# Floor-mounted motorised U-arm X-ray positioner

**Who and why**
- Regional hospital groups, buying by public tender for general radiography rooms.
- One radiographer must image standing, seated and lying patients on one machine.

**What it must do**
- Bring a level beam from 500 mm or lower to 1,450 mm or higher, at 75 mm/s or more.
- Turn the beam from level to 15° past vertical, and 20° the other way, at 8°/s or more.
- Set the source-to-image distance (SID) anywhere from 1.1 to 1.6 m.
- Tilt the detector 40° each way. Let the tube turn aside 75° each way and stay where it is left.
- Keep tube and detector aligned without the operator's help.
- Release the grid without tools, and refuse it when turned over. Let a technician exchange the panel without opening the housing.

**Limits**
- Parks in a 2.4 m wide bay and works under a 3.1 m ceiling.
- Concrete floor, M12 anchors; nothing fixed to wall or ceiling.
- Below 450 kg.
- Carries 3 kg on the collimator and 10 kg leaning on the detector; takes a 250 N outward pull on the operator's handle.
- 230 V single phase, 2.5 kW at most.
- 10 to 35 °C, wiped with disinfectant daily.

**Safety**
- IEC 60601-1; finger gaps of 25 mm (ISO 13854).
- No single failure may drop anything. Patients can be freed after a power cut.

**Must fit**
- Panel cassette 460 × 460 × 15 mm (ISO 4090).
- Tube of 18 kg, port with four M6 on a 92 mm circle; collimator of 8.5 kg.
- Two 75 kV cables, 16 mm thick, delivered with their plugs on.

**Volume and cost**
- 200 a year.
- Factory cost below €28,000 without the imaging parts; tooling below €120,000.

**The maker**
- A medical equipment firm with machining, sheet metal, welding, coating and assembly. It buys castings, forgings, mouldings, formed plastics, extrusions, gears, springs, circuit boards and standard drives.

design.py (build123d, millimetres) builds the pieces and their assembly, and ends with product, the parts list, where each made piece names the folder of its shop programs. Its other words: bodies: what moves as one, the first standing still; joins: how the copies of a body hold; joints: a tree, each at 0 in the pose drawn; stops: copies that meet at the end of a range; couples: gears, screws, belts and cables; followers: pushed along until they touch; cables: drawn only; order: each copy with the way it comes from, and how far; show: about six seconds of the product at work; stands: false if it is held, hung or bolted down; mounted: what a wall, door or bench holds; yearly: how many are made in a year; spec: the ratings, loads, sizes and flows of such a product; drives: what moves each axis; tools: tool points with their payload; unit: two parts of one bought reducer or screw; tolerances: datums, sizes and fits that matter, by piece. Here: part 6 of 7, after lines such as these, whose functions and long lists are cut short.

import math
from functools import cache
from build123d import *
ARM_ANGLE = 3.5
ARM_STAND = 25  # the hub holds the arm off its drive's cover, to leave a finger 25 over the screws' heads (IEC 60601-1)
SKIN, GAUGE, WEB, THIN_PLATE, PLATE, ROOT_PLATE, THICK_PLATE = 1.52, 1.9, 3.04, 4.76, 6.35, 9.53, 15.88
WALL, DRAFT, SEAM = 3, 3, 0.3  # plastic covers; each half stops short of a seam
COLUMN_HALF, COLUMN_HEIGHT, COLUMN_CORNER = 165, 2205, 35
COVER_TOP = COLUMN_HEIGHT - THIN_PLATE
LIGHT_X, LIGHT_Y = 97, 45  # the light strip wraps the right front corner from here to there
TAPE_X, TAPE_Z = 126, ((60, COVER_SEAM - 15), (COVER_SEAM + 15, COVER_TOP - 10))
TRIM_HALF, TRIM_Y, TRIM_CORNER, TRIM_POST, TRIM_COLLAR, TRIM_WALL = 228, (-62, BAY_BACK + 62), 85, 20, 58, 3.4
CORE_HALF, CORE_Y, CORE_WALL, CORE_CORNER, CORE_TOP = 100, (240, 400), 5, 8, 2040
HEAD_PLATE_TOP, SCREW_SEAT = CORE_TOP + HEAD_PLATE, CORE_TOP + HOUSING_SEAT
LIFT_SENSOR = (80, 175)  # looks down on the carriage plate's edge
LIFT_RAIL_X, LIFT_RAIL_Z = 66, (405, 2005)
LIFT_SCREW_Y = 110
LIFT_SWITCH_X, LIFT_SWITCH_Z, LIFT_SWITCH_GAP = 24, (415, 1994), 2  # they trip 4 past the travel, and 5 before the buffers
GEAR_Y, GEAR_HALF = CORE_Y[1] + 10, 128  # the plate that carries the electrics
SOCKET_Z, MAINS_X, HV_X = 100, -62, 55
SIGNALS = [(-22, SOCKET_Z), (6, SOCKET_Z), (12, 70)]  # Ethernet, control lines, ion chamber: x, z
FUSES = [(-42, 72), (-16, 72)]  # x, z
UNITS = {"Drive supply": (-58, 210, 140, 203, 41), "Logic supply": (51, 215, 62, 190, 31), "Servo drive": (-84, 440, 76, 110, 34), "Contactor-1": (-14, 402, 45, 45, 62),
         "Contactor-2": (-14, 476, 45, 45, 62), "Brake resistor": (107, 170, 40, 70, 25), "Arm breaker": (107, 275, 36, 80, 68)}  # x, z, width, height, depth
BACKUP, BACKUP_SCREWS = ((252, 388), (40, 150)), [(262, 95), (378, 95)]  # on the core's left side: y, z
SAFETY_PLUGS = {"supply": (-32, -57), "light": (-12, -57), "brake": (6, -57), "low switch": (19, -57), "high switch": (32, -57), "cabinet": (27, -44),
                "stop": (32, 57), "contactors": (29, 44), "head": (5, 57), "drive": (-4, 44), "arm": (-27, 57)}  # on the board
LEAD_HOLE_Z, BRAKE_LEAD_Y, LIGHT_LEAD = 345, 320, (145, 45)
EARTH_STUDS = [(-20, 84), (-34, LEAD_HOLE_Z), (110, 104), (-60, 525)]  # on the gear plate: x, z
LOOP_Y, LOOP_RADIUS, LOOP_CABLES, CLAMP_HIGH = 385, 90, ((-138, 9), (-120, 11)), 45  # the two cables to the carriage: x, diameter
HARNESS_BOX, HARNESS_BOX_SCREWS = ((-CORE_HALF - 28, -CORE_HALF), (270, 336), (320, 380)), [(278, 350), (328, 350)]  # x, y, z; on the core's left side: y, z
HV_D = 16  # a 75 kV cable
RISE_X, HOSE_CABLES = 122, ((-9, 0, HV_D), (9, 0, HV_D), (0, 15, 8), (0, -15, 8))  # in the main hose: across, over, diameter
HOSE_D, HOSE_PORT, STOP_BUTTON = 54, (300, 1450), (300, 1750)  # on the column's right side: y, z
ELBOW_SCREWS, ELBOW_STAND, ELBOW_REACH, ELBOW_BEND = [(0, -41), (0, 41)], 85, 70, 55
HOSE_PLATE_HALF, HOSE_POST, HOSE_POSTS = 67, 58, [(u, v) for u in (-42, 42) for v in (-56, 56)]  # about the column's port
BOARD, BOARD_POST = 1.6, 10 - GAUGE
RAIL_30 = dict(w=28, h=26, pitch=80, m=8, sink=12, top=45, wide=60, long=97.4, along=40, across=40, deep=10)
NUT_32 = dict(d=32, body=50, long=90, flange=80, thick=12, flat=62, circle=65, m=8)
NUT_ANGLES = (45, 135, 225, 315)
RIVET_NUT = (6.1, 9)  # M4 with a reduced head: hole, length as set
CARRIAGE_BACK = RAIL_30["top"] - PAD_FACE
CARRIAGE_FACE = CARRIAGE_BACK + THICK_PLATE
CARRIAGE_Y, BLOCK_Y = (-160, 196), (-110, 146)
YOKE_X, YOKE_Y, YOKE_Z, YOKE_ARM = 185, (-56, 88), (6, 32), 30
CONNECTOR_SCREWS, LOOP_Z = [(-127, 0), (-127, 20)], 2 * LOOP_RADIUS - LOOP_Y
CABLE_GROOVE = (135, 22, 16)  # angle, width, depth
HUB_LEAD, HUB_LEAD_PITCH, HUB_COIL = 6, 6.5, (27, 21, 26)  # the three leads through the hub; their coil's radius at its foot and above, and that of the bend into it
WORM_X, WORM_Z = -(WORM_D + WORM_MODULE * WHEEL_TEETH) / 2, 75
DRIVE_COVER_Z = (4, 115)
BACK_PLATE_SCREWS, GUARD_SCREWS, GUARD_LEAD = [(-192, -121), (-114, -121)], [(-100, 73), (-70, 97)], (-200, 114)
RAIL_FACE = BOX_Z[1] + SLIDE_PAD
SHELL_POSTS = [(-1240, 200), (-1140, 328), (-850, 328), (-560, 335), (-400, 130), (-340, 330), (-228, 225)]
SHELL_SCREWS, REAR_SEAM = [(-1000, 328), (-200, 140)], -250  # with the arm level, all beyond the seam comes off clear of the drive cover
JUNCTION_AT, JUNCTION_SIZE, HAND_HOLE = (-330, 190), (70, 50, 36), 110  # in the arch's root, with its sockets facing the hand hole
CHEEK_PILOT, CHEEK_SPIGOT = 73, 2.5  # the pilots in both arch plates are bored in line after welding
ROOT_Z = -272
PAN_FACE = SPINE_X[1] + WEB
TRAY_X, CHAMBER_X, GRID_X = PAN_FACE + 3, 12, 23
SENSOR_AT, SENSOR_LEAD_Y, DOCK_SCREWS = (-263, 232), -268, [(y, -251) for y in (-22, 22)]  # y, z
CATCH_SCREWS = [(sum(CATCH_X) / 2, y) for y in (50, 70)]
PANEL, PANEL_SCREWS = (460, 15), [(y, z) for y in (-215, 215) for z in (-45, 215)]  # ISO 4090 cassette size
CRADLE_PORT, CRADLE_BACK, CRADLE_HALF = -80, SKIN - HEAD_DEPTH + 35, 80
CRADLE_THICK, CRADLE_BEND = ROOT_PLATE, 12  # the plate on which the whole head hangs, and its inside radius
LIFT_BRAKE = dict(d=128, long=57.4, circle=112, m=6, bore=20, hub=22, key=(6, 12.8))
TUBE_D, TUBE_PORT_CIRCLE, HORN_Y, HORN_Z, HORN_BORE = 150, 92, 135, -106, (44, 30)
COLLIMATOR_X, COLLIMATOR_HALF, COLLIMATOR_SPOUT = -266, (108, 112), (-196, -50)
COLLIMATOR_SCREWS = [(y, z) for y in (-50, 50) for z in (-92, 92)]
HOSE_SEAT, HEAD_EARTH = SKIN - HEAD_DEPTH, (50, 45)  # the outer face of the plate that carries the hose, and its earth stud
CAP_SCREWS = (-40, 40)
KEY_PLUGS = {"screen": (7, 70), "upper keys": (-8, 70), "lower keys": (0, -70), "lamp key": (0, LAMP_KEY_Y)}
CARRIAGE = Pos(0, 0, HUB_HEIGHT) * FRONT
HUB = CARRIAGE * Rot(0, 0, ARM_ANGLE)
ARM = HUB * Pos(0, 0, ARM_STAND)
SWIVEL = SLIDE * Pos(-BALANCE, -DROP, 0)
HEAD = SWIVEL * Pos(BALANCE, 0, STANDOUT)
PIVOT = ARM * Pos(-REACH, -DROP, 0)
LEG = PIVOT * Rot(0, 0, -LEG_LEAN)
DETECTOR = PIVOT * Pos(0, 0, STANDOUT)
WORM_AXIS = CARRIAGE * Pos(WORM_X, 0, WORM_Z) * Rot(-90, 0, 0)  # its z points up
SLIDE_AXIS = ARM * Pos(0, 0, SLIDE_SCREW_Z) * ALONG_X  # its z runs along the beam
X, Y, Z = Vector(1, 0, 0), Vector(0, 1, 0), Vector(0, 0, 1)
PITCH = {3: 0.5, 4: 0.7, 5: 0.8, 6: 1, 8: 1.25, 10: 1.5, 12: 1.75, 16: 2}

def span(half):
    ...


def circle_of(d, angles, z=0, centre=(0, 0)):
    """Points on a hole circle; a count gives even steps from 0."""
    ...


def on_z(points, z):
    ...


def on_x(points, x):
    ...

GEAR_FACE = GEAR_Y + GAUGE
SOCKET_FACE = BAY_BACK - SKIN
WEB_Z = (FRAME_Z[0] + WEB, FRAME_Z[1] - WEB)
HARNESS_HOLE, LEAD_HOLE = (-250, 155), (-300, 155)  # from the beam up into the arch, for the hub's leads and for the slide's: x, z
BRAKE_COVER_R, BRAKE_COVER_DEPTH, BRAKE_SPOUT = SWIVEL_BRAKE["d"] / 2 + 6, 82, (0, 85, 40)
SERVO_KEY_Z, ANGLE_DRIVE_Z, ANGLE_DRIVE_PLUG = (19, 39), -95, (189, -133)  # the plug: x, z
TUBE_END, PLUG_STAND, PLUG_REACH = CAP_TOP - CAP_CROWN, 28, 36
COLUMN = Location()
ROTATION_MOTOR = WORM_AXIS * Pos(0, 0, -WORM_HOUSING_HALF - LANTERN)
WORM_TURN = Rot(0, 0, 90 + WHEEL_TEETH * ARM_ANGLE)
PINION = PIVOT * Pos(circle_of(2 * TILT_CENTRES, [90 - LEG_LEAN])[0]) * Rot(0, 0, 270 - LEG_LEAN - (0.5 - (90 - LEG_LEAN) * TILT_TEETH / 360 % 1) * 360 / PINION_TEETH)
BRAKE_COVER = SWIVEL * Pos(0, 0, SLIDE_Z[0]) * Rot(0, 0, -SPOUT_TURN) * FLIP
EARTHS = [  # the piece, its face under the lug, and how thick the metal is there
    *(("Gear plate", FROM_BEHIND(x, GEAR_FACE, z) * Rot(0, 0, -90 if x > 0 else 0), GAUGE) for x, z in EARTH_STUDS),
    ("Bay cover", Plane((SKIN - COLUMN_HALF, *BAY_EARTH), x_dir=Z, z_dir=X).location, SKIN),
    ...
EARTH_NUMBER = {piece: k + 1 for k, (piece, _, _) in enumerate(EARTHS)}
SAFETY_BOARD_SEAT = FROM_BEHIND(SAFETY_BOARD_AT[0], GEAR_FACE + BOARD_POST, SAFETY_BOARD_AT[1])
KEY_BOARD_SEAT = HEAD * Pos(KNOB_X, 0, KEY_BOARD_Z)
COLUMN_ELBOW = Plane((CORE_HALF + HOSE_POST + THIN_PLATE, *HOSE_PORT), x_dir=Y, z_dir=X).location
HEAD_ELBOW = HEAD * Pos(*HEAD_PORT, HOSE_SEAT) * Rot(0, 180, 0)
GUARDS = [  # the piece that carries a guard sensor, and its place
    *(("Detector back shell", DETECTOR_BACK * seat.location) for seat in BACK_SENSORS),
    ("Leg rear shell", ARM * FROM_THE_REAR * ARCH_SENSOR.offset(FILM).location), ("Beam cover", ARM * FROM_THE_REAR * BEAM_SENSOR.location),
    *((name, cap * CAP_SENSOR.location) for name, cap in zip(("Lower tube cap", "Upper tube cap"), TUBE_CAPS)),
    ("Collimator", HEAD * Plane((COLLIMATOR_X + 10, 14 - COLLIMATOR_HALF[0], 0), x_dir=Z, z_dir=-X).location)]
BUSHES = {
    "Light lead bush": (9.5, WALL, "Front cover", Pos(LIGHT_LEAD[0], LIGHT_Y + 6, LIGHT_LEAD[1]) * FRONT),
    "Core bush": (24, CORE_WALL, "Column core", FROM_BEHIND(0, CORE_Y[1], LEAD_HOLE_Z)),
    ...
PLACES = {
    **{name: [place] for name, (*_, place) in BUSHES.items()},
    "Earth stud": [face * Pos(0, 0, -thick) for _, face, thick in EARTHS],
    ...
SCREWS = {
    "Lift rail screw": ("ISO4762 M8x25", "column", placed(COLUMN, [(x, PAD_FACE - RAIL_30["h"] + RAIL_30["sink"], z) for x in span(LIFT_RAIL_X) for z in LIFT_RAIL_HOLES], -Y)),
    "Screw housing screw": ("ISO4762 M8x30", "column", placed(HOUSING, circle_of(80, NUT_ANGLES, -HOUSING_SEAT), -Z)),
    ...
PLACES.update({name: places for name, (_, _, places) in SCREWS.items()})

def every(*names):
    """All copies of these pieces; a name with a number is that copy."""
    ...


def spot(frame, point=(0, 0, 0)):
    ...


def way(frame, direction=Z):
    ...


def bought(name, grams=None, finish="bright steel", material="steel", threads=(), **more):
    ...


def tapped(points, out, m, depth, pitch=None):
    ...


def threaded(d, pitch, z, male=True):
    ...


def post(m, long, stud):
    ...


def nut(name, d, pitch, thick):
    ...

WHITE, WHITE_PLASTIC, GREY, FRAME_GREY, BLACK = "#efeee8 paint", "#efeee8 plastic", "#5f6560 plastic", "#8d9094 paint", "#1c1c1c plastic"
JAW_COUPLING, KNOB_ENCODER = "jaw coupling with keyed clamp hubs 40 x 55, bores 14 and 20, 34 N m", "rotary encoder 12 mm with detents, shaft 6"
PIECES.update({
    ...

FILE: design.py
    "Pivot socket": bought("right-angle panel socket M12 with its plug, 24 V, Ethernet and a screened signal way", 35, BLACK, "PA6"),
    "Drive supply": bought("enclosed power supply 230 V to 48 V 1500 W, with fuse and fan", 1800, "aluminium", "aluminium"), "Logic supply": bought("enclosed power supply 230 V to 24 V 240 W, with fuse", 600, "aluminium", "aluminium"),
    "Servo drive": bought("two-axis servo drive 48 V, 2 x 20 A, 45 A peak, CAN, safe torque off, brake outputs and chopper", 400, "black paint", "aluminium"),
    "Brake resistor": bought("aluminium-housed braking resistor 10 ohm, 50 W, 2.5 kJ a stop", 150, "aluminium", "aluminium"),
    "Fuse holder": bought("panel fuse holder 250 V with fuse 5 x 20 T 12.5 A, M12", 8, BLACK, "PA6", threaded(12, 1, (0, -12))), "Fuse holder nut": nut("panel nut M12 x 1", 12, 1, 4),
    "Contactor": bought("safety contactor 48 V DC 40 A with mirror contact, coil 24 V", 350, "#9a9da0 plastic", "PA6"),
    "Arm breaker": bought("two-pole circuit breaker 48 V DC 10 A, curve C", 220, "#9a9da0 plastic", "PA6"),
    "Backup unit": bought("DC back-up unit, 48 V 10 A and 24 V 10 A out, with a 48 V 1.1 Ah LiFePO4 battery, its charger, fuse, protection and thermistor", 1100, "black paint", "aluminium"),
    "Mains inlet": bought("locking mains inlet 250 V 16 A, M25", 30, BLACK, "PA6", threaded(25, 1.5, (0, -26))), "Mains inlet nut": nut("panel nut M25 x 1.5", 25, 1.5, 4),
    "Signal socket": bought("circular connector M12, 8 poles, panel thread M16", 18, "nickel", "brass", threaded(16, 1.5, (0, -18))), "Signal socket nut": nut("panel nut M16 x 1.5", 16, 1.5, 4),
    "Hose elbow": bought("hinged and flanged 90 degree elbow for slit corrugated conduit 54, with a flared collar and M4 inserts", 130, WHITE_PLASTIC, "PA6", tapped(on_z(ELBOW_SCREWS, 0), -Z, 4, 9)),
    "Cable grip": bought("slit rubber strain relief insert 55 for two cables of 16 and two of 8", 30, "black rubber", "rubber EPDM"),
    "Cap plug": bought("rubber blanking plug for a hole of 30", 5, "#efeee8 rubber", "rubber EPDM"),
    "Foot bearing circlip": bought("bore circlip DIN 472 52 x 2, groove 55 x 2.15", 9, "blackened spring steel", "spring steel", flexible=True),
    "Tail circlip": bought("shaft circlip DIN 471 10 x 1, groove 9.6 x 1.1", 0.4, "blackened spring steel", "spring steel", flexible=True),
    **{name: bought(f"rubber cable bush for a hole of {hole}, {long} long", 2, "black rubber", "rubber EPDM") for name, (hole, long, _, _) in BUSHES.items()},
    **{name: bought("steel blind rivet nut M4 with reduced head, as set flush", 1, "zinc steel", threads=threaded(4, PITCH[4], (4.5 - RIVET_NUT[1], -RIVET_NUT[1]), male=False)) for name in PLACES if name.endswith("rivet nut")},
    # Each clamp's two halves, which its screws draw onto the cables, are drawn as one block
    "Loop clamp": bought("split cable clamp for two cables", 55, BLACK, "PA6"), "Hose clamp": bought("split cable clamp for four cables", 80, BLACK, "PA6"),
    "Carriage connector": bought("connector block with two locking hybrid plugs, 48 V 20 A, and M5 inserts", 140, BLACK, "PA6", tapped(on_z(CONNECTOR_SCREWS, CARRIAGE_BACK), Z, 5, 12)),
    "Harness box": bought("distribution box with keyed sockets, 48 V 16 A, 24 V, CAN, Ethernet and a screened signal way", 130, BLACK, "PA6"),
    "Earth stud": {"bought": "STUD M5x16"}, "Earth lug": bought("insulated crimp ring lug for M5, 2.5 mm2", 1, "tin", "copper"),
    "Earth lock washer": bought("spring lock washer M5, DIN 127 B, 5.1 x 9.2 x 1.2", material="spring steel"), "Earth nut": {"bought": "ISO4032 M5"},
    "Guide tape": bought("double-sided acrylic foam tape 19 x 0.5", 4, "grey foam", "foam"), "Screen tape": bought("double-sided acrylic foam tape 0.5, cut to a frame", 3, "black foam", "foam"),
    "Cable grommet": bought("slit rubber grommet 50 x 42", 8, "black rubber", "rubber EPDM"),
    "Stop button": bought("emergency stop button 22 mm, twist release, 2 NC, 24 V", 55, "#c8201e plastic", "PA6", threaded(22, 1, (0, -14))), "Stop button nut": nut("panel nut M22 x 1", 22, 1, 4),
    "Light strip": bought("RGB LED tape 24 V 12.5 W, 1325 long", 38, "#5a6cff plastic", "silicone"), "Upper light strip": bought("RGB LED tape 24 V 7.5 W, 775 long", 22, "#5a6cff plastic", "silicone"),
    "Gear plate post": post(5, GEAR_Y - CORE_Y[1], 6), "Board post": {"bought": "STANDOFF M3x10"}, "Trim post": post(4, TRIM_POST, 8), "Cap post": post(5, COVER_TOP - HEAD_PLATE_TOP, 10),
    "Drive cover post": post(4, DRIVE_COVER_Z[1] - WALL - YOKE_Z[1], 8), "Low cover post": post(4, DRIVE_COVER_Z[1] - WALL - YOKE_Z[1] - GAUGE, 10), "Head cover post": post(4, CRADLE_BACK - HOSE_SEAT - THIN_PLATE, 6),
    "Hose plate post": post(5, HOSE_POST, 6), "Seam dowel": {"bought": "ISO2338 4x30"}, "Housing dowel": {"bought": "ISO2338 6x30"},
    "Cover dowel": {"bought": "ISO2338 4x30"}, "Worm housing dowel": {"bought": "ISO2338 8x32"}, "Drive plate dowel": {"bought": "ISO2338 6x35"},

    **{name: bought(f"hardened dowel pin ISO 8734 {size}, m6", material="hardened steel 100Cr6")
       for name, size in (("Rotation stop pin", "16 x 40"), ("Tilt stop pin", "8 x 30"), ("Swivel stop pin", "8 x 40"), ("Swivel stop finger", "8 x 28"))},
    "Lead backstop": bought("lead sheet 0.5 mm, self-adhesive, 440 x 440", 1100, "grey steel", "lead"),
    "Flat panel": bought("flat panel detector 430 x 430, caesium iodide, cassette 460 x 460 x 15", 3600, "#2a2c2e plastic", "carbon laminate", tapped(on_x(PANEL_SCREWS, TRAY_X + GAUGE), -X, 3, 6)),
    "Detector face": bought("carbon fibre laminate 3 mm, cut to 456 x 456 and lacquered", 970, "#e6f1fb paint", "carbon laminate"),
    "Grid": bought("anti-scatter grid 12 to 1 in a keyed frame of magnetic stainless steel 430", 2100, "#dcdcd6 paint", "aluminium"),
    "Ion chamber": bought("three-field ion chamber 24 V", 1100, "#2a2c2e plastic", "plastic"),
    "Panel dock": bought("panel dock and junction box with spring contacts, 24 V and Ethernet", 50, BLACK, "PA6", tapped(on_x(DOCK_SCREWS, PAN_FACE), -X, 4, 11)),
    "Grid catch": bought("magnetic catch 32 x 12, 30 N, with M4 inserts", 25, BLACK, "PA6", tapped(on_z(CATCH_SCREWS, ROOT_Z + ROOT_PLATE), -Z, 4, 9)),
    "Collision sensor": bought("optical distance sensor 24 V with its window", 6, BLACK, "PC"),
    "Guard sensor": bought("flat capacitive proximity sensor 24 V, range 80 mm, self-adhesive", 4, "#dcddd8 plastic", "PC"),
    "Remote receiver": bought("infrared receiver for a hand control, 24 V, self-adhesive", 4, "#dcddd8 plastic", "PC"),
    "High-voltage plug": bought("right-angle plug of a 75 kV cable, with its ring nut", 300, "#c9c6b8 plastic", "epoxy", threaded(HORN_BORE[0], 1.5, (0, -HORN_BORE[1]))),
    "X-ray tube": bought("rotating anode X-ray tube assembly 150 kV, 300 kHU, with thermal switch and two receptacles", 18000, "#d8d4c4 paint", "aluminium",
                         tapped(on_x(circle_of(TUBE_PORT_CIRCLE, NUT_ANGLES), CRADLE_PORT), -X, 6, 12) + [t for side in (-1, 1) for t in tapped([(0, side * TUBE_END, z) for z in CAP_SCREWS], Y * side, 4, 10)]
                         + tapped([(0, y, HORN_Z) for y in span(HORN_Y)], -Z, *HORN_BORE, 1.5)),
    "Collimator": bought("automatic collimator 24 V with four driven lead blades and light field", 8500, WHITE, "steel", tapped(on_x(COLLIMATOR_SCREWS, CRADLE_PORT - CRADLE_THICK), X, 6, 12)),
    "Touchscreen": bought("touch panel computer 12.1 inch, 24 V 18 W", 1100, "#a9cdf5 plastic", "glass"),
    "Upper key strip": bought("membrane key strip, 3 keys", 4, "#d5d6d4 plastic", "PET"), "Lower key strip": bought("membrane key strip, 7 keys", 8, "#d5d6d4 plastic", "PET"),
    "Lamp key": bought("membrane key", 1, "#d5d6d4 plastic", "PET"),
    "Knob encoder": bought(KNOB_ENCODER, 3), "Knob shaft": bought(KNOB_ENCODER, 2),
    **{name: {"bought": standard} for name, (standard, _, _) in SCREWS.items()},
})

EARTH_SET = ("Earth stud", "Earth lug", "Earth lock washer", "Earth nut")
BEAM_EARTH_SET, HEAD_EARTH_SET = ([f"{name}-{EARTH_NUMBER[piece]}" for name in EARTH_SET] for piece in ("Beam", "Tube hose plate"))


def guards(*pieces):
    """The guard sensors on these pieces."""
    return [copy for copy, (piece, _) in zip(every("Guard sensor"), GUARDS) if piece in pieces]


BODIES = {
    "column": ["Base plate"],
    "lift screw": ["Lift ball screw", "Lift bearing cone", "Lift lock nut", "Lift brake key", "Lift brake rotor", "Foot bearing inner ring", "Lift coupling", "Lift coupling key", "Lift motor key", "Lift motor shaft"],
    "carriage": ["Carriage plate", "Lift block", "Lift nut bracket", "Lift ball nut", "Lift safety nut", "Yoke", "Crossed roller outer ring", "Worm housing", "Worm bearing cup", "Worm cap", "Worm shim", "Motor lantern", "Rotation motor", "Drive back",
                 "Drive back rivet nut", "Drive guard", "Guard bush", "Carriage connector", "Grease distributor", "Grease nipple", "Worm housing dowel", "Drive cover post", "Low cover post", "Upper drive cover", "Lower drive cover"],
    "worm": ["Worm", "Worm bearing cone", "Worm key", "Worm coupling", "Rotation motor key", "Rotation motor shaft"],
    "arm": ["Beam", "Beam end lug", "Crossed roller inner ring", "Wheel hub", "Worm wheel", "Rotation stop pin", "Arm hub", "Arch foot", "Arch back plate", "Arch front plate", "Outer web", "Inner web", "Trim weight", "Junction box",
            "Beam bush", "Beam lead bush", "Arch front shell", "Arch rear shell", "Shell post", "Shell pad", "Beam cover", "Beam slot strip", "Beam end cap", "Slide rail", "Slide drive plate", "Drive plate dowel", "Slide tail block",
            "Slide brake", "SID sensor", "SID sensor nut", "Slide bearing outer ring", "Tail bearing outer ring", "Slide motor", "Slide belt", "Slide buffer", "Slide limit switch", "Slide switch nut",
            "Rear cheek", "Front cheek", "Tilt bearing outer ring", "Tilt motor", "Leg rear shell", "Arch rivet nut", "Slide rail pad", "Pivot socket", *BEAM_EARTH_SET, *guards("Leg rear shell", "Beam cover")],
    "slide screw": ["Slide ball screw", "Slide bearing inner ring", "Tail bearing inner ring", "Tail circlip", "Slide brake key", "Slide brake rotor", "Slide lock nut", "Pulley-1"],
    "slide motor": ["Slide motor shaft", "Pulley-2"],
    "pinion": ["Tilt pinion", "Tilt motor shaft", "Pinion key"],
    "detector": ["Tilt shaft", "Tilt bearing inner ring", "Tilt wheel", "Tilt stop pin", "Tilt key", "Tilt washer", "Tilt lock nut", "Root plate", "Detector spine", "Detector pan", "Lead backstop", "Detector guide", "Guide tape",
                 "Detector front shell", "Detector back shell", "Detector face", "Collision sensor", "Ion chamber", "Panel dock", "Grid catch", "Spine rivet nut", "Slot plate", "Mouth cap",
                 "Pivot boss", "Tilt shaft bush", "Remote receiver", *guards("Detector back shell")],
    "tray": ["Panel tray", "Flat panel", "Tray front", "Tray handle", "Tray buffer"],
    "latch": ["Tray knob", "Latch spring", "Latch washer", "Latch pin"],
    "grid": ["Grid"],
    "slide": ["Slide plate", "Slide block", "Slide nut block", "Slide ball nut", "Slide safety nut", "Tube support", "Swivel stop pin", "Detent plunger", "Front swivel bearing outer ring", "Rear swivel bearing outer ring", "Swivel brake",
              "Swivel encoder", "Brake cover"],
    "head": ["Tube cradle", "Cradle bush", "Head weight", "Swivel shaft", "Front swivel bearing inner ring", "Rear swivel bearing inner ring", "Swivel brake rotor", "Swivel encoder rotor", "Swivel lock nut", "Swivel brake key",
             "Swivel stop finger", "X-ray tube", "High-voltage plug", "Collimator", "Head cover post", "Head back cover", "Head front cover", "Hose elbow-2", "Stop button-2", "Stop button nut-2", "Lower tube cap", "Upper tube cap",
             "Console mount", "Console back", "Console front", "Loop handle", "Handle plate", "Handle stub", "Mount bush", "Handle plate bush", "Touchscreen", "Screen tape", "Upper key strip", "Lower key strip", "Lamp key",
             "Key board", "Knob encoder", "Tube hose plate", "Upper back cover", "Cable grip-2", *HEAD_EARTH_SET, *guards("Lower tube cap", "Upper tube cap", "Collimator")],
    "lower detent": ["Detent ball-1"],
    "upper detent": ["Detent ball-2"],
    "lower knob": ["Collimator knob-1", "Knob shaft-1", "Knob set screw-1"],
    "upper knob": ["Collimator knob-2", "Knob shaft-2", "Knob set screw-2"],
}


def joined(kind, *pairs):
    return [[a, b, kind] for first, second in pairs for a in every(first) for b in every(second)]


def put(frame, direction, travel, *names):
    return {"put": [copy for name in names for copy in ([name] if name[0] == "@" else every(name))], "from": way(frame, direction), "travel": travel}


def steer(frame, moves, *names):
    """Several straight moves, from its place outward."""
    return {"put": [copy for name in names for copy in ([name] if name[0] == "@" else every(name))], "path": [way(frame, move) for move in moves]}


def first(*names):
    return {"put": every(*names)}


def group(name, *steps):
    return {"group": name, "steps": flat(steps)}


def flat(steps):
    return [s for step in steps for s in (step if isinstance(step, list) else [step])]


def fit(name, travel=None, only=None):
    """Screws and pins go in along their own axes, one step for each direction."""
    steps, travel = {}, travel or float(SCREWS[name][0].split("x")[1]) + 12
    for copy, place in zip(every(name), PLACES[name]):
        if only is None or copy in only:
            steps.setdefault(tuple(round(v, 3) for v in way(place)), {"put": [], "from": way(place), "travel": travel})["put"].append(copy)
    return list(steps.values())


def earthed(piece):
    """Each stud is pressed in from behind; lug, washer and nut follow from the front."""
    numbers = [k + 1 for k, (name, _, _) in enumerate(EARTHS) if name == piece]
    return [put(EARTHS[numbers[0] - 1][1], -Z if name == "Earth stud" else Z, 20, *(f"{name}-{k}" for k in numbers)) for name in EARTH_SET]


def by_shell(name, places):
    """The copies under the leg's rear shell, and those under the arch's."""
    return ([copy for copy, (x, _) in zip(every(name), places) if side * (x - REAR_SEAM) > 0] for side in (-1, 1))


LEG_PADS, ARCH_PADS = by_shell("Shell pad", SHELL_POSTS + SHELL_SCREWS)
LEG_POST_SCREWS, ARCH_POST_SCREWS = by_shell("Shell post screw", SHELL_POSTS)
LEG_SCREWS, ARCH_SCREWS = by_shell("Rear shell screw", SHELL_SCREWS)

ORDER = flat([
    # the column's weldment, its rails and the carriage
    first("Base plate"), put(COLUMN, Z, 50, "Column core"), put(COLUMN, -Y, 30, "Rail pad"), put(COLUMN, Z, 30, "Head plate"),
    fit("Cover dowel", 30), fit("Trim post", 20), fit("Core bush", 20), fit("Head plate bush", 30), put(COLUMN, -X, 20, "Loop clamp", "Harness box", "Backup unit"), put(COLUMN, X, 20, "Hose clamp"), fit("Cable clamp screw"),
    fit("Harness box screw"), fit("Backup unit screw"), fit("Hose plate post", 15), *(put(COLUMN, Z, 20, every(name)[-1]) for name in EARTH_SET[1:3]), fit("Base earth screw"),
    fit("Lift limit switch", 70), fit("Lift switch nut", 70), put(COLUMN, Z, 50, "Lift position sensor"), put(COLUMN, Z, 30, "Lift sensor nut"), put(COLUMN, -Y, 50, "Lift rail"), fit("Lift rail screw", 40),
    steer(COLUMN, (Z * -1430, Y * -300), "Lift block-2", "Lift block-4"), steer(COLUMN, (Z * -1180, Y * -300), "Lift block-1", "Lift block-3"),
    put(COLUMN, -Z, 20, "Lift buffer-2"), put(CARRIAGE, Z, 200, "Carriage plate"), fit("Lift block screw"), put(CARRIAGE, -X, 100, "Carriage connector"), fit("Connector screw"),
    put(CARRIAGE, Y, 20, "Grease distributor"), fit("Distributor screw"), put(CARRIAGE, X, 20, "Grease nipple-2"),
    group("lift drive", first("Lift ball screw", "Lift ball nut", "Lift safety nut"), put(COLUMN, Z, 600, "Lift nut bracket"), fit("Lift nut screw"),
          group("screw bearings", first("Screw housing"), put(COLUMN, -Z, 30, "Lift bearing cup-1"), put(COLUMN, Z, 40, "Lift bearing cup-2")),
          put(COLUMN, Z, 150, "Lift bearing cone-1"), put(COLUMN, Z, 150, "@screw bearings"), put(COLUMN, Z, 120, "Lift bearing cone-2"), put(COLUMN, Z, 100, "Lift lock nut"),
          put(COLUMN, X, 20, "Lift brake key"), put(COLUMN, Z, 90, "Lift brake", "Lift brake rotor"), fit("Lift brake screw"),
          group("foot bearing", first("Lift motor bracket"), put(COLUMN, Z, 35, "Foot bearing spring"), put(COLUMN, Z, 35, "Foot bearing inner ring", "Foot bearing outer ring"), put(COLUMN, Z, 15, "Foot bearing circlip")),
          put(COLUMN, -Z, 70, "@foot bearing"), put(COLUMN, X, 50, "Lift coupling key"), put(COLUMN, -Z, 90, "Lift coupling"),
          group("lift servo", first("Lift motor", "Lift motor shaft"), put(COLUMN, X, 20, "Lift motor key")), put(COLUMN, -Z, 60, "@lift servo"), fit("Lift motor screw"), put(COLUMN, Z, 20, "Lift buffer-1")),
    steer(COLUMN, (Y * -20, Z * 30, Y * -300), "@lift drive"), fit("Screw housing screw"), fit("Motor bracket screw"), fit("Nut bracket screw"), fit("Housing dowel", 40),
    # the electrics and the column's covers
    group("electrics", first("Gear plate"), fit("Gear plate rivet nut", 15), put(COLUMN, -Y, 20, "Board post"), fit("Gear plate bush", 20), earthed("Gear plate"),
          put(COLUMN, Y, 150, *UNITS), fit("Unit screw, thread lock"), put(COLUMN, Y, 150, "Safety board"), fit("Safety board screw")),
    group("sockets", first("Socket plate"), fit("Socket plate rivet nut", 15), earthed("Socket plate"), put(COLUMN, Y, 35, "Mains inlet", "Fuse holder", "Signal socket", "Cable grommet"),
          put(COLUMN, -Y, 35, "Mains inlet nut", "Fuse holder nut", "Signal socket nut")),
    fit("Gear plate post", 15), steer(COLUMN, (Y * 10, Z * 100, Y * 160), "@electrics"), fit("Gear plate screw, thread lock", 150),
    steer(COLUMN, (Y * -10, Z * 60, Y * 150), "@sockets"), steer(COLUMN, (Z * 160, Y * 120), "Socket plate screw"),
    group("column port", first("Column hose plate"), put(COLUMN, X, 20, "Hose elbow-1"), fit("Column elbow screw"), put(COLUMN_ELBOW, -Y, 30, "Cable grip-1")),
    put(COLUMN, X, 30, "@column port"), fit("Column hose plate screw"),
    group("rear panel", first("Rear cover"), earthed("Rear cover"), put(COLUMN, X, 50, "Stop button-1"), put(COLUMN, -X, 50, "Stop button nut-1"),
          put(COLUMN, X, 20, "Slot strip"), put(COLUMN, -X, 20, "Lower slot strip", "Upper slot strip")),
    put(COLUMN, Y, 400, "@rear panel"), fit("Rear cover screw"),
    group("bay panel", first("Bay cover"), earthed("Bay cover")), put(COLUMN, Y, 450, "@bay panel"), fit("Bay cover screw"),
    group("lid", first("Bay lid"), earthed("Bay lid")), steer(COLUMN, (Z * 16, Y * 200), "@lid"), fit("Bay lid screw"),
    group("front panel", first("Front cover"), put(COLUMN, -Y, 60, "Light strip", "Light lead bush"), put(COLUMN, Z, 1400, "Light diffuser"), fit("Seam dowel", 30)),
    group("upper panel", first("Upper front cover"), put(COLUMN, -Y, 60, "Upper light strip"), put(COLUMN, Z, 820, "Upper light diffuser")),
    steer(COLUMN, (Z * 50, Y * -250), "@front panel"), steer(COLUMN, (Z * 20, Y * -250), "@upper panel"),
    fit("Cap post", 20), put(COLUMN, Z, 20, "Column cap"), fit("Column cap screw"), put(COLUMN, Z, 20, "Cap plug"),
    put(COLUMN, -Y, 350, "Base trim-1"), put(COLUMN, Y, 350, "Base trim-2"), fit("Trim screw"),
    # the rotation joint
    put(CARRIAGE, Z, 200, "Yoke"), fit("Yoke screw"), put(CARRIAGE, Z, 40, "Crossed roller outer ring", "Crossed roller inner ring"), fit("Ring screw"),
    put(CARRIAGE, Z, 20, "Drive back", "Drive guard"), fit("Drive back screw, thread lock"), fit("Drive back rivet nut", 15), fit("Guard bush", 20),
    group("wheel", first("Wheel hub"), fit("Rotation stop pin", 40), put(HUB, -Z, 45, "Worm wheel"), fit("Worm wheel screw, thread lock")), put(CARRIAGE, Z, 60, "@wheel"), put(CARRIAGE, Z, 60, "Arm hub"),
    group("worm drive", first("Worm housing"),
          group("worm shaft", first("Worm"), put(WORM_AXIS, -Z, 60, "Worm bearing cone-1"), put(WORM_AXIS, Z, 30, "Worm bearing cone-2")),
          put(WORM_AXIS, -Z, 230, "@worm shaft"), put(WORM_AXIS, -Z, 60, "Worm bearing cup-1"), put(WORM_AXIS, Z, 40, "Worm bearing cup-2"), put(WORM_AXIS * WORM_TURN, X, 20, "Worm key"),
          put(WORM_AXIS, -Z, 40, "Worm coupling"), put(WORM_AXIS, -Z, 90, "Motor lantern"), fit("Lantern screw"), put(WORM_AXIS, Z, 30, "Worm shim"), put(WORM_AXIS, Z, 30, "Worm cap"), fit("Worm cap screw"),
          group("rotation servo", first("Rotation motor", "Rotation motor shaft"), put(WORM_AXIS * WORM_TURN, X, 20, "Rotation motor key")),
          put(WORM_AXIS, -Z, 60, "@rotation servo"), fit("Rotation motor screw"), put(CARRIAGE, -X, 20, "Grease nipple-1")),
    put(CARRIAGE, -X, 150, "@worm drive"), fit("Worm housing screw"), fit("Worm housing dowel", 40), fit("Drive cover post", 20), put(CARRIAGE, Z, 20, "Low cover post"),
    put(CARRIAGE, Y, 160, "Upper drive cover"), put(CARRIAGE, -Y, 360, "Lower drive cover"), fit("Drive cover screw"),
    # the arm is welded, and takes its tilt drive on the bench
    group("arm", first("Beam"), put(ARM, Z, 20, "Slide rail pad"), put(ARM, X, 30, "Beam end lug"), put(ARM, Y, 20, "Arch foot"), put(ARM, Y, 20, "Arch back plate"), put(ARM, Z, 120, "Outer web", "Inner web"), put(ARM, Z, 20, "Arch front plate"),
          fit("Beam bush", 20), fit("Beam lead bush", 20), fit("Arch rivet nut", 15), put(ARM, -Z, 20, BEAM_EARTH_SET[0]), *(steer(ARM, (Z * 14, X * -180), copy) for copy in BEAM_EARTH_SET[1:]),
          steer(ARM, (Y * -12, X * 560), "Trim weight"), fit("Weight screw"), fit("Slide limit switch", 30), steer(ARM, (Z * -17, X * -150), "Slide switch nut-1"), steer(ARM, (Z * -17, X * 90), "Slide switch nut-2"),
          group("tilt drive", first("Rear cheek"), put(LEG, Z, 60, "Tilt motor", "Tilt motor shaft"), fit("Tilt motor screw"), put(PINION, X, 20, "Pinion key"), put(LEG, Z, 30, "Tilt pinion")),
          steer(LEG, (Z * (CHEEK_SPIGOT + 0.2), Y * -320), "@tilt drive"), fit("Rear cheek screw, thread lock"),
          steer(LEG, (Z * -(CHEEK_SPIGOT + 0.2), Y * -180), "Front cheek"), fit("Front cheek screw, thread lock"),
          group("rear shell", first("Arch rear shell"), put(ARM, Z, 80, *ARCH_PADS)), put(ARM, -Z, 90, "@rear shell"), fit("Rear shell screw", only=ARCH_SCREWS)),
    put(ARM, Z, 40, "@arm"), fit("Hub screw", 180), put(ARM, -Z, 130, "Junction box"), fit("Junction box screw", 130), put(ARM, -Z, 20, "Pivot socket"), fit("Pivot socket screw"),
    # the SID slide
    put(ARM, Z, 40, "Slide rail"), fit("Slide rail screw", 30), put(ARM, X, 1000, "Slide block"),
    group("slide screw", first("Slide ball screw", "Slide ball nut", "Slide safety nut"), put(ARM, X, 980, "Slide nut block"), fit("Slide nut screw"),
          put(ARM, -X, 45, "Tail bearing inner ring", "Tail bearing outer ring"), put(ARM, -X, 35, "Tail circlip"), put(ARM, -X, 55, "Slide tail block"), put(SLIDE_AXIS, X, 10, "Slide brake key"),
          put(ARM, -X, 40, "Slide brake", "Slide brake rotor"), fit("Slide brake screw"), put(ARM, X, 50, "Slide buffer-1", "SID sensor"), put(ARM, -X, 30, "SID sensor nut")),
    put(ARM, Z, 80, "@slide screw"), fit("Tail block screw"),
    group("slide drive", first("Slide drive plate"), put(ARM, -X, 20, "Slide bearing inner ring-1", "Slide bearing outer ring-1"), put(ARM, X, 20, "Slide bearing inner ring-2", "Slide bearing outer ring-2"),
          put(ARM, -X, 70, "Slide motor", "Slide motor shaft"), fit("Slide motor screw"), put(ARM, -X, 20, "Slide buffer-2")),
    put(ARM, X, 280, "@slide drive"), fit("Drive plate screw"), fit("Drive plate dowel", 45), put(ARM, X, 50, "Slide lock nut"), put(ARM, X, 40, "Pulley"),
    fit("Screw pulley set screw, thread lock"), fit("Motor pulley set screw, thread lock"),
    {"put": every("Slide belt"), "in_place": "wound"},  # the endless belt goes on together with its two pulleys
    # the head and its support
    group("console", first("Console front"), put(HEAD, -Z, 30, "Screen tape"), put(HEAD, -Z, 40, "Touchscreen"), put(HEAD, Z, 10, "Upper key strip", "Lower key strip", "Lamp key"),
          group("keys", first("Key board"), put(HEAD, Z, 20, "Knob encoder", "Knob shaft")), put(HEAD, -Z, 50, "@keys"), fit("Key board screw"),
          put(HEAD, Z, 25, "Collimator knob"), fit("Knob set screw"),
          group("handle frame", first("Handle plate"), put(HEAD, -Z, 20, "Handle stub"), put(HEAD, Z, 20, "Loop handle"), fit("Handle plate bush", 60)),
          put(HEAD, -Z, 40, "@handle frame"), put(HEAD, -Z, 90, "Console back"), fit("Console screw", 60), fit("Handle plate screw", 40)),
    group("head", first("Swivel shaft"), put(HEAD, Y, 20, "Swivel stop finger"), put(HEAD, Z, 20, "Tube cradle"), fit("Cradle screw"), fit("Cradle bush", 20), put(HEAD, X, 180, "X-ray tube"), fit("Tube screw"),
          put(HEAD, -X, 30, "Collimator"), fit("Collimator screw"), fit("Head cover post", 15), put(HEAD, X, 60, "Head weight"), fit("Head weight screw, thread lock"),
          group("head front", first("Head front cover"), put(HEAD, X, 50, "Stop button-2"), put(HEAD, -X, 50, "Stop button nut-2")),
          put(HEAD, Z, 200, "@head front"), put(HEAD, Z, 20, "Console mount"), fit("Mount screw", 60), fit("Mount bush", 60), put(HEAD, Z, 60, "@console"), fit("Stub screw"), fit("Neck screw")),
    group("tube carriage", first("Slide plate"),
          group("support", first("Tube support"), fit("Swivel stop pin", 20), put(HEAD, Z, 30, "Front swivel bearing inner ring", "Front swivel bearing outer ring"), put(HEAD, -Z, 30, "Rear swivel bearing inner ring", "Rear swivel bearing outer ring")),
          put(HEAD, Z, 20, "@support"), fit("Support screw"), put(HEAD, Z, 450, "@head"), put(HEAD, -Z, 120, "Swivel lock nut"),
          put(HEAD, -Y, 40, "Detent plunger-1", "Detent ball-1"), put(HEAD, Y, 40, "Detent plunger-2", "Detent ball-2"), put(HEAD, X, 20, "Swivel brake key"),
          put(HEAD, -Z, 90, "Swivel brake", "Swivel brake rotor"), fit("Swivel brake screw"), put(HEAD, -Z, 30, "Swivel encoder", "Swivel encoder rotor"), put(HEAD, -Z, 90, "Brake cover"), fit("Brake cover screw")),
    put(ARM, Z, 160, "@tube carriage"), fit("Slide block screw"), fit("Nut block screw"),
    # the main hose is connected, and the head closed round it
    fit("High-voltage plug", 40),
    group("head port", first("Tube hose plate"), earthed("Tube hose plate"), put(HEAD, -Z, 20, "Hose elbow-2"), fit("Head elbow screw"), put(HEAD_ELBOW, -Y, 30, "Cable grip-2")),
    put(HEAD, X, 180, "@head port"), fit("Tube hose plate screw, thread lock"), put(HEAD, -Y, 430, "Head back cover"), put(HEAD, Y, 430, "Upper back cover"), fit("Head back screw"),
    put(HEAD, -Y, 70, "Lower tube cap"), put(HEAD, Y, 70, "Upper tube cap"), fit("Tube cap screw"),
    # the arm's covers
    group("tilt gear", first("Tilt wheel"), fit("Tilt stop pin", 30)), put(LEG, -Y, 120, "@tilt gear"),
    group("front shell", first("Arch front shell"), put(ARM, -Z, 80, "Shell post")), steer(ARM, (Z * 270, Y * 620), "@front shell"), fit("Shell post screw", only=ARCH_POST_SCREWS),
    group("beam sleeve", first("Beam cover"), put(ARM, -Y, 20, "Beam slot strip")), put(ARM, X, 760, "@beam sleeve"), fit("Beam cover screw"), put(ARM, X, 60, "Beam end cap"), fit("End cap screw", 70),
    # the detector is built and tested on the bench, and goes into the arm with its shaft
    group("detector", first("Tilt shaft"), put(PIVOT, -Z, 290, "Pivot boss"), put(PIVOT, -Z, 130, "Tilt bearing inner ring-2", "Tilt bearing outer ring-2"), put(PIVOT, X, 20, "Tilt key"),
          group("detector frame", first("Root plate"), put(DETECTOR, Z, 20, "Detector spine"), fit("Spine rivet nut", 15)), put(DETECTOR, Z, 20, "@detector frame"), fit("Root screw"),
          put(DETECTOR, X, 60, "Detector pan"), fit("Pan screw"), put(DETECTOR, X, 20, "Lead backstop", "Panel dock"), fit("Dock screw"), put(DETECTOR, X, 20, "Grid catch"), fit("Grid catch screw"),
          put(DETECTOR, X, 60, "Detector guide"), fit("Guide screw, thread lock"), put(DETECTOR, Z, 630, "Ion chamber"),
          group("tray", first("Panel tray"), put(DETECTOR, Z, 20, "Tray buffer"), put(DETECTOR, X, 20, "Flat panel"), fit("Panel screw"), put(DETECTOR, Z, 20, "Tray front"), put(DETECTOR, Z, 20, "Tray handle"),
                fit("Tray handle screw"), put(DETECTOR, -Z, 600, "Slot plate"), put(DETECTOR, Z, 40, "Tray knob"), put(DETECTOR, -Z, 20, "Latch spring"), put(DETECTOR, -Z, 20, "Latch washer"), put(DETECTOR, Y, 25, "Latch pin")),
          put(DETECTOR, Z, 600, "@tray"), put(DETECTOR, Z, 40, "Mouth cap"), fit("Mouth cap screw"), fit("Tray stop screw, thread lock"),
          group("detector front", first("Detector front shell"), put(DETECTOR, -X, 60, "Guide tape"), put(DETECTOR, X, 20, "Detector face", "Collision sensor", "Remote receiver")),
          put(DETECTOR, X, 80, "@detector front"), put(DETECTOR, -X, 60, "Detector back shell"), fit("Detector back screw")),
    put(PIVOT, Z, 300, "@detector"), put(PIVOT, -Z, 40, "Tilt bearing inner ring-1", "Tilt bearing outer ring-1"), put(PIVOT, -Z, 20, "Tilt washer"), put(PIVOT, -Z, 20, "Tilt lock nut"), fit("Tilt wheel set screw, thread lock"),
    fit("Tilt shaft bush", 20),
    group("leg shell", first("Leg rear shell"), put(ARM, Z, 80, *LEG_PADS)), put(ARM, -Z, 90, "@leg shell"), fit("Rear shell screw", only=LEG_SCREWS), fit("Shell post screw", only=LEG_POST_SCREWS),
    fit("Guard sensor", 10), put(DETECTOR, Z, 600, "Grid"),
])


def along(body, frame, *points):
    return [(body, Vector(spot(frame, point))) for point in points]


def rounded(d, corners):
    """Where a cable enters and leaves each bend of its way; the bends have a radius of 3.2 diameters."""
    ways = [(b - a).normalized() for (_, a), (_, b) in zip(corners, corners[1:])]
    marks = [(*corners[0], ways[0])]
    for (body, point), before, after in zip(corners[1:], ways, ways[1:]):
        back = 3.2 * d * math.tan(math.radians(before.get_angle(after)) / 2)
        marks += [(body, point - before * back, before), (body, point + after * back, after)] if back > 0.5 else [(body, point, after)]
    return marks + [(*corners[-1], ways[-1])]


def cable(d, marks, finish="black rubber"):
    return {"d": d, "finish": finish, "through": [[body, [round(v, 2) for v in point], [round(v, 4) for v in Vector(heading).normalized()]] for body, point, heading in marks]}


def lead(d, *corners, finish="black rubber"):
    return cable(d, rounded(d, [corner for run in corners for corner in run]), finish)


def fixed(*points):
    return along("column", COLUMN, *points)


def terminal(unit, across, out):
    """From a terminal of a supply, drive or contactor straight out to y = out."""
    x, z, _, high, deep = UNITS[unit]
    return fixed((x + across, GEAR_FACE + deep + 8, z + high / 2 - 10), (x + across, out, z + high / 2 - 10))


def plug(name, out):
    return along("column", SAFETY_BOARD_SEAT, (*SAFETY_PLUGS[name], BOARD), (*SAFETY_PLUGS[name], out - GEAR_FACE - BOARD_POST))


def lug(body, number, out):
    """From a point ahead of an earth lug into its barrel."""
    return along(body, PLACES["Earth lug"][number - 1], (out, 0, 2.8), (21, 0, 2.8))


def key_plug(name):
    x, y = KEY_PLUGS[name]
    return along("head", KEY_BOARD_SEAT, (x, y * 1.3, BOARD + 2), (x, y, BOARD + 1.4))


def in_arm(*points):
    return along("arm", ARM, *points)


def in_leg(*points):
    return along("arm", LEG, *points)


def in_head(*points):
    return along("head", HEAD, *points)


def in_detector(*points):
    return along("detector", DETECTOR, *points)


def on_carriage(*points):
    return along("carriage", CARRIAGE, *points)


def from_guard(body, number, depth):
    """From a guard sensor in through the wall that it sits on."""
    return along(body, GUARDS[number - 1][1], (0, 0, 0), (0, 0, -depth))


def socket(number, out):
    x, z = SIGNALS[number - 1]
    return fixed((x, SOCKET_FACE - 18, z), (x, out, z))


def mouth(body, elbow, across=0, sign=1):
    return (body, Vector(spot(elbow, (across, -ELBOW_REACH, ELBOW_STAND))), Vector(way(elbow, -Y)) * sign)


def hose_loop(across=0, over=0):
    """The main hose hangs beside the column. It is 2400 long, and needs 2270 with the lift down, the arm at -30 degrees and the tube turned away; its slack lies behind the column"""
    marks = (((215, 460, 1040), Vector(-0.05, 0.45, -0.9)), ((200, 565, 690), -Z), ((198, 385, 505), -Y), ((238, 128, 650), Vector(0.1, -0.83, 0.55)),
             ((128, -165, 890), Vector(-0.38, -0.55, 0.74)), ((-25, -385, 1165), Vector(-0.55, -0.5, 0.65)))
    return [("column", Vector(point) + X * across + X.cross(heading) * over, heading) for point, heading in marks]


def through(body, elbow, across, over):
    """The marks of a cable that follows an elbow's bend outward."""
    marks = (((across, over, ELBOW_STAND - ELBOW_BEND), Z), ((across, -ELBOW_BEND, ELBOW_STAND + over), -Y), ((across, -ELBOW_REACH, ELBOW_STAND + over), -Y))
    return [(body, Vector(spot(elbow, point)), Vector(way(elbow, heading))) for point, heading in marks]


def to_the_head(across, over, d, start, end):
    """From the bay up the column's right side, and through both elbows and the hose."""
    x, y, z = RISE_X - over, HOSE_PORT[0] + across, HOSE_PORT[1] + over
    rise = fixed((x, y, 640), (x, y, z), (COLUMN_HALF + 25, y, z))
    into_head = [(body, point, -heading) for body, point, heading in through("head", HEAD_ELBOW, across, over)[::-1]]
    inside = along("head", HEAD_ELBOW, (across, over, 25), (across, over, HOSE_SEAT + (PLUG_STAND - HORN_Z if d == HV_D else 85)))
    return cable(d, rounded(d, start + rise) + through("column", COLUMN_ELBOW, across, over) + hose_loop(across, over) + into_head + rounded(d, inside + end))


def lift_loop(x, d, start, over):
    """Up the core's left side and down through a clamp, then a hanging loop to the carriage's connector."""
    top = fixed((LOOP_RISE_X, *over), (x, LOOP_Y, over[1]), (x, LOOP_Y, LOOP_LOW + LOOP_RADIUS))
    hang = [("column", Vector(x, LOOP_Y - LOOP_RADIUS, LOOP_LOW), -Y), ("column", Vector(x, -LOOP_Z, LOOP_LOW + LOOP_RADIUS), Z)]
    return cable(d, rounded(d, start + top) + hang + rounded(d, on_carriage((x, -100, LOOP_Z), (x, -45, LOOP_Z))))


def to_junction(column, row, z):
    """From the level z into a socket of the junction box."""
    x, y = JUNCTION_AT[0] + 10 * column, JUNCTION_AT[1] + 12 * row
    return in_arm((x, y, z), (x, y, WEB_Z[1] - JUNCTION_SIZE[2]))


def out_of_beam(y, across, over, column, row):
    """From a run at y in the beam, up through the bush beside the hub's leads, to the junction box."""
    x, z = LEAD_HOLE[0] + across, LEAD_HOLE[1] + over
    return in_arm((x, y, z), (x, 110, z)) + to_junction(column, row, z)


def hub_lead(row):
    """Out of the column's slot, under the bearing, and up through the hub as a coil, which winds and unwinds as the arm turns."""
    (foot, coil, bend), shift, level = HUB_COIL, row * HUB_LEAD_PITCH, YOKE_Z[1] - 9
    x, y, inward = LOOP_CABLES[1][0], 116 - shift, Rot(0, 0, CABLE_GROOVE[0])
    groove = [along("carriage", CARRIAGE * inward, (r, shift, level))[0] for r in (116 * math.sqrt(2) - shift * (2 - math.sqrt(2)) / math.sqrt(2), math.sqrt((foot + bend) ** 2 - bend ** 2))]
    marks = rounded(HUB_LEAD, on_carriage((x, 30, LOOP_Z + shift), (x, y, LOOP_Z + shift), (x, y, -160), (-188, y, -160), (-188, y, level)) + groove)
    start, end, top, steps = CABLE_GROOVE[0] + math.degrees(math.asin(bend / (foot + bend))), 3 * 360 + 90 + ARM_ANGLE, HARNESS_HOLE[1] + ARM_STAND, 12
    for k in range(steps):
        upright, slope = min(k / 3, 1), (top - level) / math.radians(end - start) if k else 0
        r = foot + shift + (coil - foot - shift) * upright
        frame = CARRIAGE * Rot(0, 0, start + (end - start) * k / steps) * Pos(r, 0, level + (top - level) * k / steps + shift * upright)
        marks.append(("carriage" if k < steps / 2 else "arm", frame.position, Vector(way(frame, Vector(0, r, slope)))))
    x, z = HARNESS_HOLE[0], HARNESS_HOLE[1] + shift
    return cable(HUB_LEAD, marks + rounded(HUB_LEAD, in_arm((0, coil, z), (x, coil, z), (x, 130, z)) + to_junction(1.8, row, z)))


def grease_line(x, y, to):
    """From the distributor along the back of the carriage plate to a block's end."""
    level, z = YOKE_Y[1] + 8, CARRIAGE_BACK - 14
    return lead(4, on_carriage((x, level, CARRIAGE_BACK), (x, level, z), (x, y, z), (to[0], y, z), (*to, z)), finish=GREASE_LINE)


COLLIMATOR_MOUTH, COLLIMATOR_BACK = (COLLIMATOR_SPOUT[0], -COLLIMATOR_HALF[0] - 14, COLLIMATOR_SPOUT[1]), CRADLE_PORT - CRADLE_THICK
SHORT_LOOP = [("head", Vector(spot(HEAD, COLLIMATOR_MOUTH)), way(HEAD, -Y)),  # 880 long, which bends no tighter than three diameters at either end of the swivel
              ("slide", Vector(spot(SWIVEL, (-10, -280, 450))), way(SWIVEL, Vector(0.8, -0.4, -1))), ("slide", Vector(spot(SWIVEL, (30, -287, 155))), way(SWIVEL, Vector(-1.4, 1.2, -1))),
              ("slide", Vector(spot(BRAKE_COVER, BRAKE_SPOUT)), way(BRAKE_COVER, -Y))]
HOSE, EARTH_WIRE, LINES, GREASE_LINE = "#e6e3d6 plastic", "#7fa82c plastic", ("#6b4226 plastic", "#2858b8 plastic"), "#d8c890 plastic"
SWITCH_TAIL = (LIFT_SWITCH_GAP + 64 - CARRIAGE_BACK, RAIL_FACE - 20.7)
LOOP_RISE_X, LOOP_LOW, BOX_SOCKET = -CORE_HALF - 7, 940, (-CORE_HALF - 14, HARNESS_BOX[1][1])
BLOCK_ENDS = (BLOCK_Y[0] + RAIL_30["long"] / 2, BLOCK_Y[1] - RAIL_30["long"] / 2)

# Rails: 230 V, 8.5 A at most, from the mains inlet through a 12.5 A fuse in each line to both supplies; 48 V 31 A from the drive supply through both contactors to the servo drive,
# and through the 10 A arm breaker, the harness box and 1.5 mm2 cores to the junction box (slide and tilt take 5.2 A); 24 V 10 A from the logic supply to the safety board, which fuses each branch.
# All four drives at their rated force and speed take 1050 W. The braking resistor takes the 150 W of a falling lift.
# With every brake open and every lamp lit the 24 V rail carries 8.1 A: head 2.8, arm 2.1, servo drive with the brakes of both its motors 1, lift brake 1, light 0.8, contactors and relays 0.4.
# Earth: from the inlet to a stud of its own on the gear plate; from its other three studs to the supplies, the bay cover, the socket plate, the base plate, the rear cover and the bay lid;
# a core of the arm harness to the beam; a core of the stator lead to the tube, and from there to the head's hose plate and the back covers on it.
# The generator in the cabinet feeds the tube through two 75 kV cables, and turns its anode and reads its thermal switch through the stator lead.
# They are laid in from the side with their plugs on: hose, grips and grommet are slit, the elbows are hinged, and the holes in the two hose plates and the socket plate are open to an edge.
# The arm harness carries 48 V, 24 V, earth, CAN, safe torque off, the panel's Ethernet and the chamber's screened signal; the last two go from the harness box to sockets of their own.
# Through the hub it is three coiled leads (power, control, data), plugged at both ends: 75 degrees either way changes their 2.8 turns by 7 %, and bends them without twist.
# The detector's lead lies on the tilt axis for 310 mm, which 45 degrees twist by 145 degrees a metre; it is plugged in behind the leg once the detector is in the arm.
# Lift and rotation motors, with their encoders and brakes: the servo drive, 2.5 mm2 hybrid cables. Lift brake and light strips: the safety board's transistors.
# The lift is held twice: by the brake on the screw's top and by the motor's own, each alone against 3.6 N m. The servo drive tests them in turn at each start,
# and closes both when the lift's position sensor and the motor's encoder disagree, as they do if the coupling fails or the load has dropped onto the safety nut.
# Slide and tilt motors, with their encoders and brakes: their own CAN drives, from the junction box. Lift limit switches: the safety board, to the servo drive's inputs.
# The slide's drive also works the brake on the ball screw, and closes it when the SID sensor and the motor's encoder disagree, as they do if the belt fails or the head has dropped onto the safety nut.
# Slide limit switches, SID sensor and the guard sensors of arch and beam: the junction box. Ion chamber, collision sensor, remote receiver and the detector's guard sensors: the panel dock.
# Touchscreen and collimator: 24 V and CAN through the main hose. The head's guard sensors: the collimator's inputs.
# A covered guard sensor stops the moves that bring it nearer to what it sees. Backing off stays free, and a held override key lets any axis creep.
# Swivel brake and encoder: the collimator's terminals, through the short hose. Knobs and keys: the key board, on the touchscreen's 5 V port.
# Each stop button has a contact in each of two loops. One loop feeds relay K1 from 24 V, the other holds K2 from 0 V, so that a short to either rail or between the loops leaves a working channel or blows a fuse.
# Either relay opens a contactor, takes the enable from all four drives, closes all brakes, and with its second contact opens the generator's exposure circuit.
# The servo drive reads both relays and the contactors' mirror contacts, and holds K2 only once all four have been seen to drop. Suppressor diodes let brakes and contactors drop in 50 ms.
# The swivel brake opens while a key asks the collimator for it; its 24 V comes from behind both relays.
# To free a patient (IEC 60601-1, 9.2.5): with the stop button released, every axis creeps on its key, and after a power cut the backup unit feeds both rails for about four minutes at full load.
# With no power at all, a 17 mm socket under the cap's plug winds the lift against its closed brakes with 27 N m.
CABLES = [
    cable(HOSE_D, [mouth("column", COLUMN_ELBOW), *hose_loop(), mouth("head", HEAD_ELBOW, sign=-1)], HOSE),
    cable(HOSE_D, SHORT_LOOP, HOSE),
    # the bay
    *(lead(3, fixed((MAINS_X + 6 * k - 3, SOCKET_FACE - 26, SOCKET_Z - 6), (MAINS_X + 6 * k - 3, 498, SOCKET_Z - 6), (x - 2, 498, z), (x - 2, SOCKET_FACE - 30, z)), finish=colour) for k, ((x, z), colour) in enumerate(zip(FUSES, LINES))),
    *(lead(3, fixed((x + 2, SOCKET_FACE - 30, z), (x + 2, 480 - 5 * k, z)), terminal("Drive supply", 8 * k, 480 - 5 * k)[::-1], finish=colour) for k, ((x, z), colour) in enumerate(zip(FUSES, LINES))),
    lead(3, fixed((MAINS_X - 6, SOCKET_FACE - 26, SOCKET_Z + 4), (MAINS_X - 6, 490, SOCKET_Z + 4), (MAINS_X, 465, EARTH_STUDS[0][1])), lug("column", 1, 42), finish=EARTH_WIRE),
    lead(3, terminal("Drive supply", -10, 472), fixed((-68, 472, LEAD_HOLE_Z)), lug("column", 2, 34), finish=EARTH_WIRE),
    lead(3, lug("column", EARTH_NUMBER["Bay cover"], 200)[::-1], fixed((-66, 484, LEAD_HOLE_Z)), lug("column", 2, 32), finish=EARTH_WIRE),
    lead(3, lug("column", EARTH_NUMBER["Socket plate"], 40)[::-1], fixed((-20, 500, 40), (110, 460, 40)), lug("column", 3, 60), finish=EARTH_WIRE),
    lead(3, lug("column", len(EARTHS) + 1, 45)[::-1], lug("column", 3, 50), finish=EARTH_WIRE),
    lead(3, lug("column", EARTH_NUMBER["Rear cover"], 40)[::-1], fixed((-156, 360, 530), (-150, 440, 525)), lug("column", 4, 50), finish=EARTH_WIRE),
    lead(3, lug("column", EARTH_NUMBER["Bay lid"], 35)[::-1], fixed((-140, 435, 532)), lug("column", 4, 40), finish=EARTH_WIRE),
    lead(4, terminal("Brake resistor", 0, 472), fixed((16, 472, 195), (16, 472, 330), (-115, 472, 400)), terminal("Servo drive", -31, 472)[::-1]),
    lead(6, terminal("Drive supply", 42, 486), terminal("Logic supply", -25, 486)[::-1]),
    lead(6, terminal("Drive supply", -38, 515), terminal("Contactor-1", 8, 515)[::-1]),
    lead(6, terminal("Contactor-1", -8, 524), terminal("Contactor-2", 8, 524)[::-1]),
    lead(6, terminal("Contactor-2", -8, 528), terminal("Servo drive", 16, 528)[::-1]),

    lead(4, terminal("Contactor-2", 0, 534), terminal("Arm breaker", -8, 534)[::-1]),
    lead(4, terminal("Logic supply", 20, 470), plug("supply", 470)[::-1]),
    lead(5, fixed((-118, BACKUP[0][1], 55), (-118, 478, 55)), terminal("Drive supply", -60, 478)[::-1]),
    lead(4, fixed((-108, BACKUP[0][1], 55), (-108, 466, 55), (34, 466, 55)), terminal("Logic supply", -17, 466)[::-1]),
    *(lead(3, plug("contactors", out), terminal(name, 15, out)[::-1]) for name, out in (("Contactor-1", 498), ("Contactor-2", 505))),
    lead(5, plug("drive", 500), fixed((20, 500, 520), (-40, 500, 520)), terminal("Servo drive", 28, 500)[::-1]),
    lead(5, socket(2, 500), fixed((SIGNALS[1][0], 500, 330)), plug("cabinet", 500)[::-1]),
    lead(5, socket(1, 504), fixed((-140, 504, 250), (-140, 380, 328), (BOX_SOCKET[0], 356, 328), (*BOX_SOCKET, 328))),
    lead(4, socket(3, 510), fixed((-10, 510, 130), (-146, 510, 240), (-146, 380, 340), (BOX_SOCKET[0], 352, 340), (*BOX_SOCKET, 340))),
    lead(4, terminal("Arm breaker", 8, 526), fixed((-130, 526, 360), (-146, 390, 370), (BOX_SOCKET[0], 360, 370), (*BOX_SOCKET, 370))),
    lead(6, plug("arm", 492), fixed((40, 492, 440), (-146, 492, 400), (-142, 390, 356), (BOX_SOCKET[0], 362, 356), (*BOX_SOCKET, 356))),
    # the column
    lead(9, terminal("Servo drive", -4, 520), fixed((-154, 520, 400), (-154, 380, 200), (-138, LIFT_SCREW_Y, 108), (-42, LIFT_SCREW_Y, 108))),
    lead(3, plug("low switch", 446), fixed((51, 446, 345), (5, 446, 345), (5, 300, 345), (LIFT_SWITCH_X, 300, LIFT_SWITCH_Z[0]), (LIFT_SWITCH_X, SWITCH_TAIL[0], LIFT_SWITCH_Z[0]))),
    lead(3, plug("high switch", 458), fixed((38, 458, 350), (0, 458, 350), (0, 315, 350), (LIFT_SWITCH_X, 315, LIFT_SWITCH_Z[1]), (LIFT_SWITCH_X, SWITCH_TAIL[0], LIFT_SWITCH_Z[1]))),
    lead(4, plug("brake", 452), fixed((64, 452, 340), (-4, 452, 340), (-4, 328, 340), (-4, 328, 2140), (0, LIFT_SCREW_Y + LIFT_BRAKE["d"] / 2, 2140))),
    lead(3, terminal("Servo drive", 22, 466), fixed((-62, 466, 349), (-5, 466, 349), (-5, 308, 349), (-5, 308, 2110), (*LIFT_SENSOR, 2110), (*LIFT_SENSOR, CORE_TOP + 35))),
    lead(4, plug("stop", 450), fixed((152, 450, 490), (152, 370, 490), (110, 350, 700), (110, 356, 1600), (108, STOP_BUTTON[0], 1700), (108, *STOP_BUTTON), (COLUMN_HALF - 42, *STOP_BUTTON))),
    lead(2, fixed(*((TAPE_X, LIGHT_Y + 4.7, z) for z in (TAPE_Z[0][1], TAPE_Z[1][0])))),  # plugged at the cover's seam
    lead(3, plug("light", 462), fixed((80, 462, 360), (155, 440, 360), (155, 400, 60), (145, 200, 45), (145, 38, 45), (TAPE_X, 38, 52), (TAPE_X, LIGHT_Y + 3.5, 70))),
    # over the lift, to the rotation motor and into the arm
    lift_loop(*LOOP_CABLES[0], terminal("Servo drive", -14, 506) + fixed((-136, 506, 440), (-136, 460, 290), (-136, 390, 290), (LOOP_RISE_X, 330, 290), (LOOP_RISE_X, 260, 290)), (260, 1290)),
    lift_loop(*LOOP_CABLES[1], fixed((LOOP_RISE_X, 300, HARNESS_BOX[2][1])), (300, 1250)),
    lead(LOOP_CABLES[0][1], on_carriage((LOOP_CABLES[0][0], 30, LOOP_Z), (LOOP_CABLES[0][0], 100, LOOP_Z), (LOOP_CABLES[0][0], 138, -162), (-203, 138, -162), (*GUARD_LEAD, -50), (*GUARD_LEAD, WORM_Z), (-211, 40, WORM_Z)),
         along("carriage", ROTATION_MOTOR, (-211 - WORM_X, 0, ANGLE_DRIVE_PLUG[1]), (ANGLE_DRIVE_PLUG[0], 0, ANGLE_DRIVE_PLUG[1]))),
    *(hub_lead(row) for row in (-1, 0, 1)),
    # grease lines to the four blocks and the ball nut
    grease_line(131, 66, (LIFT_RAIL_X, BLOCK_ENDS[1])), grease_line(135, 56, (-LIFT_RAIL_X, BLOCK_ENDS[1])), grease_line(139, -20, (-LIFT_RAIL_X, BLOCK_ENDS[0])), grease_line(143, -30, (LIFT_RAIL_X, BLOCK_ENDS[0])),
    lead(4, on_carriage((135, 96, CARRIAGE_FACE), (135, 96, -LIFT_SCREW_Y), (135, -6, -LIFT_SCREW_Y), (NUT_32["flange"] / 2, -6, -LIFT_SCREW_Y)), finish=GREASE_LINE),
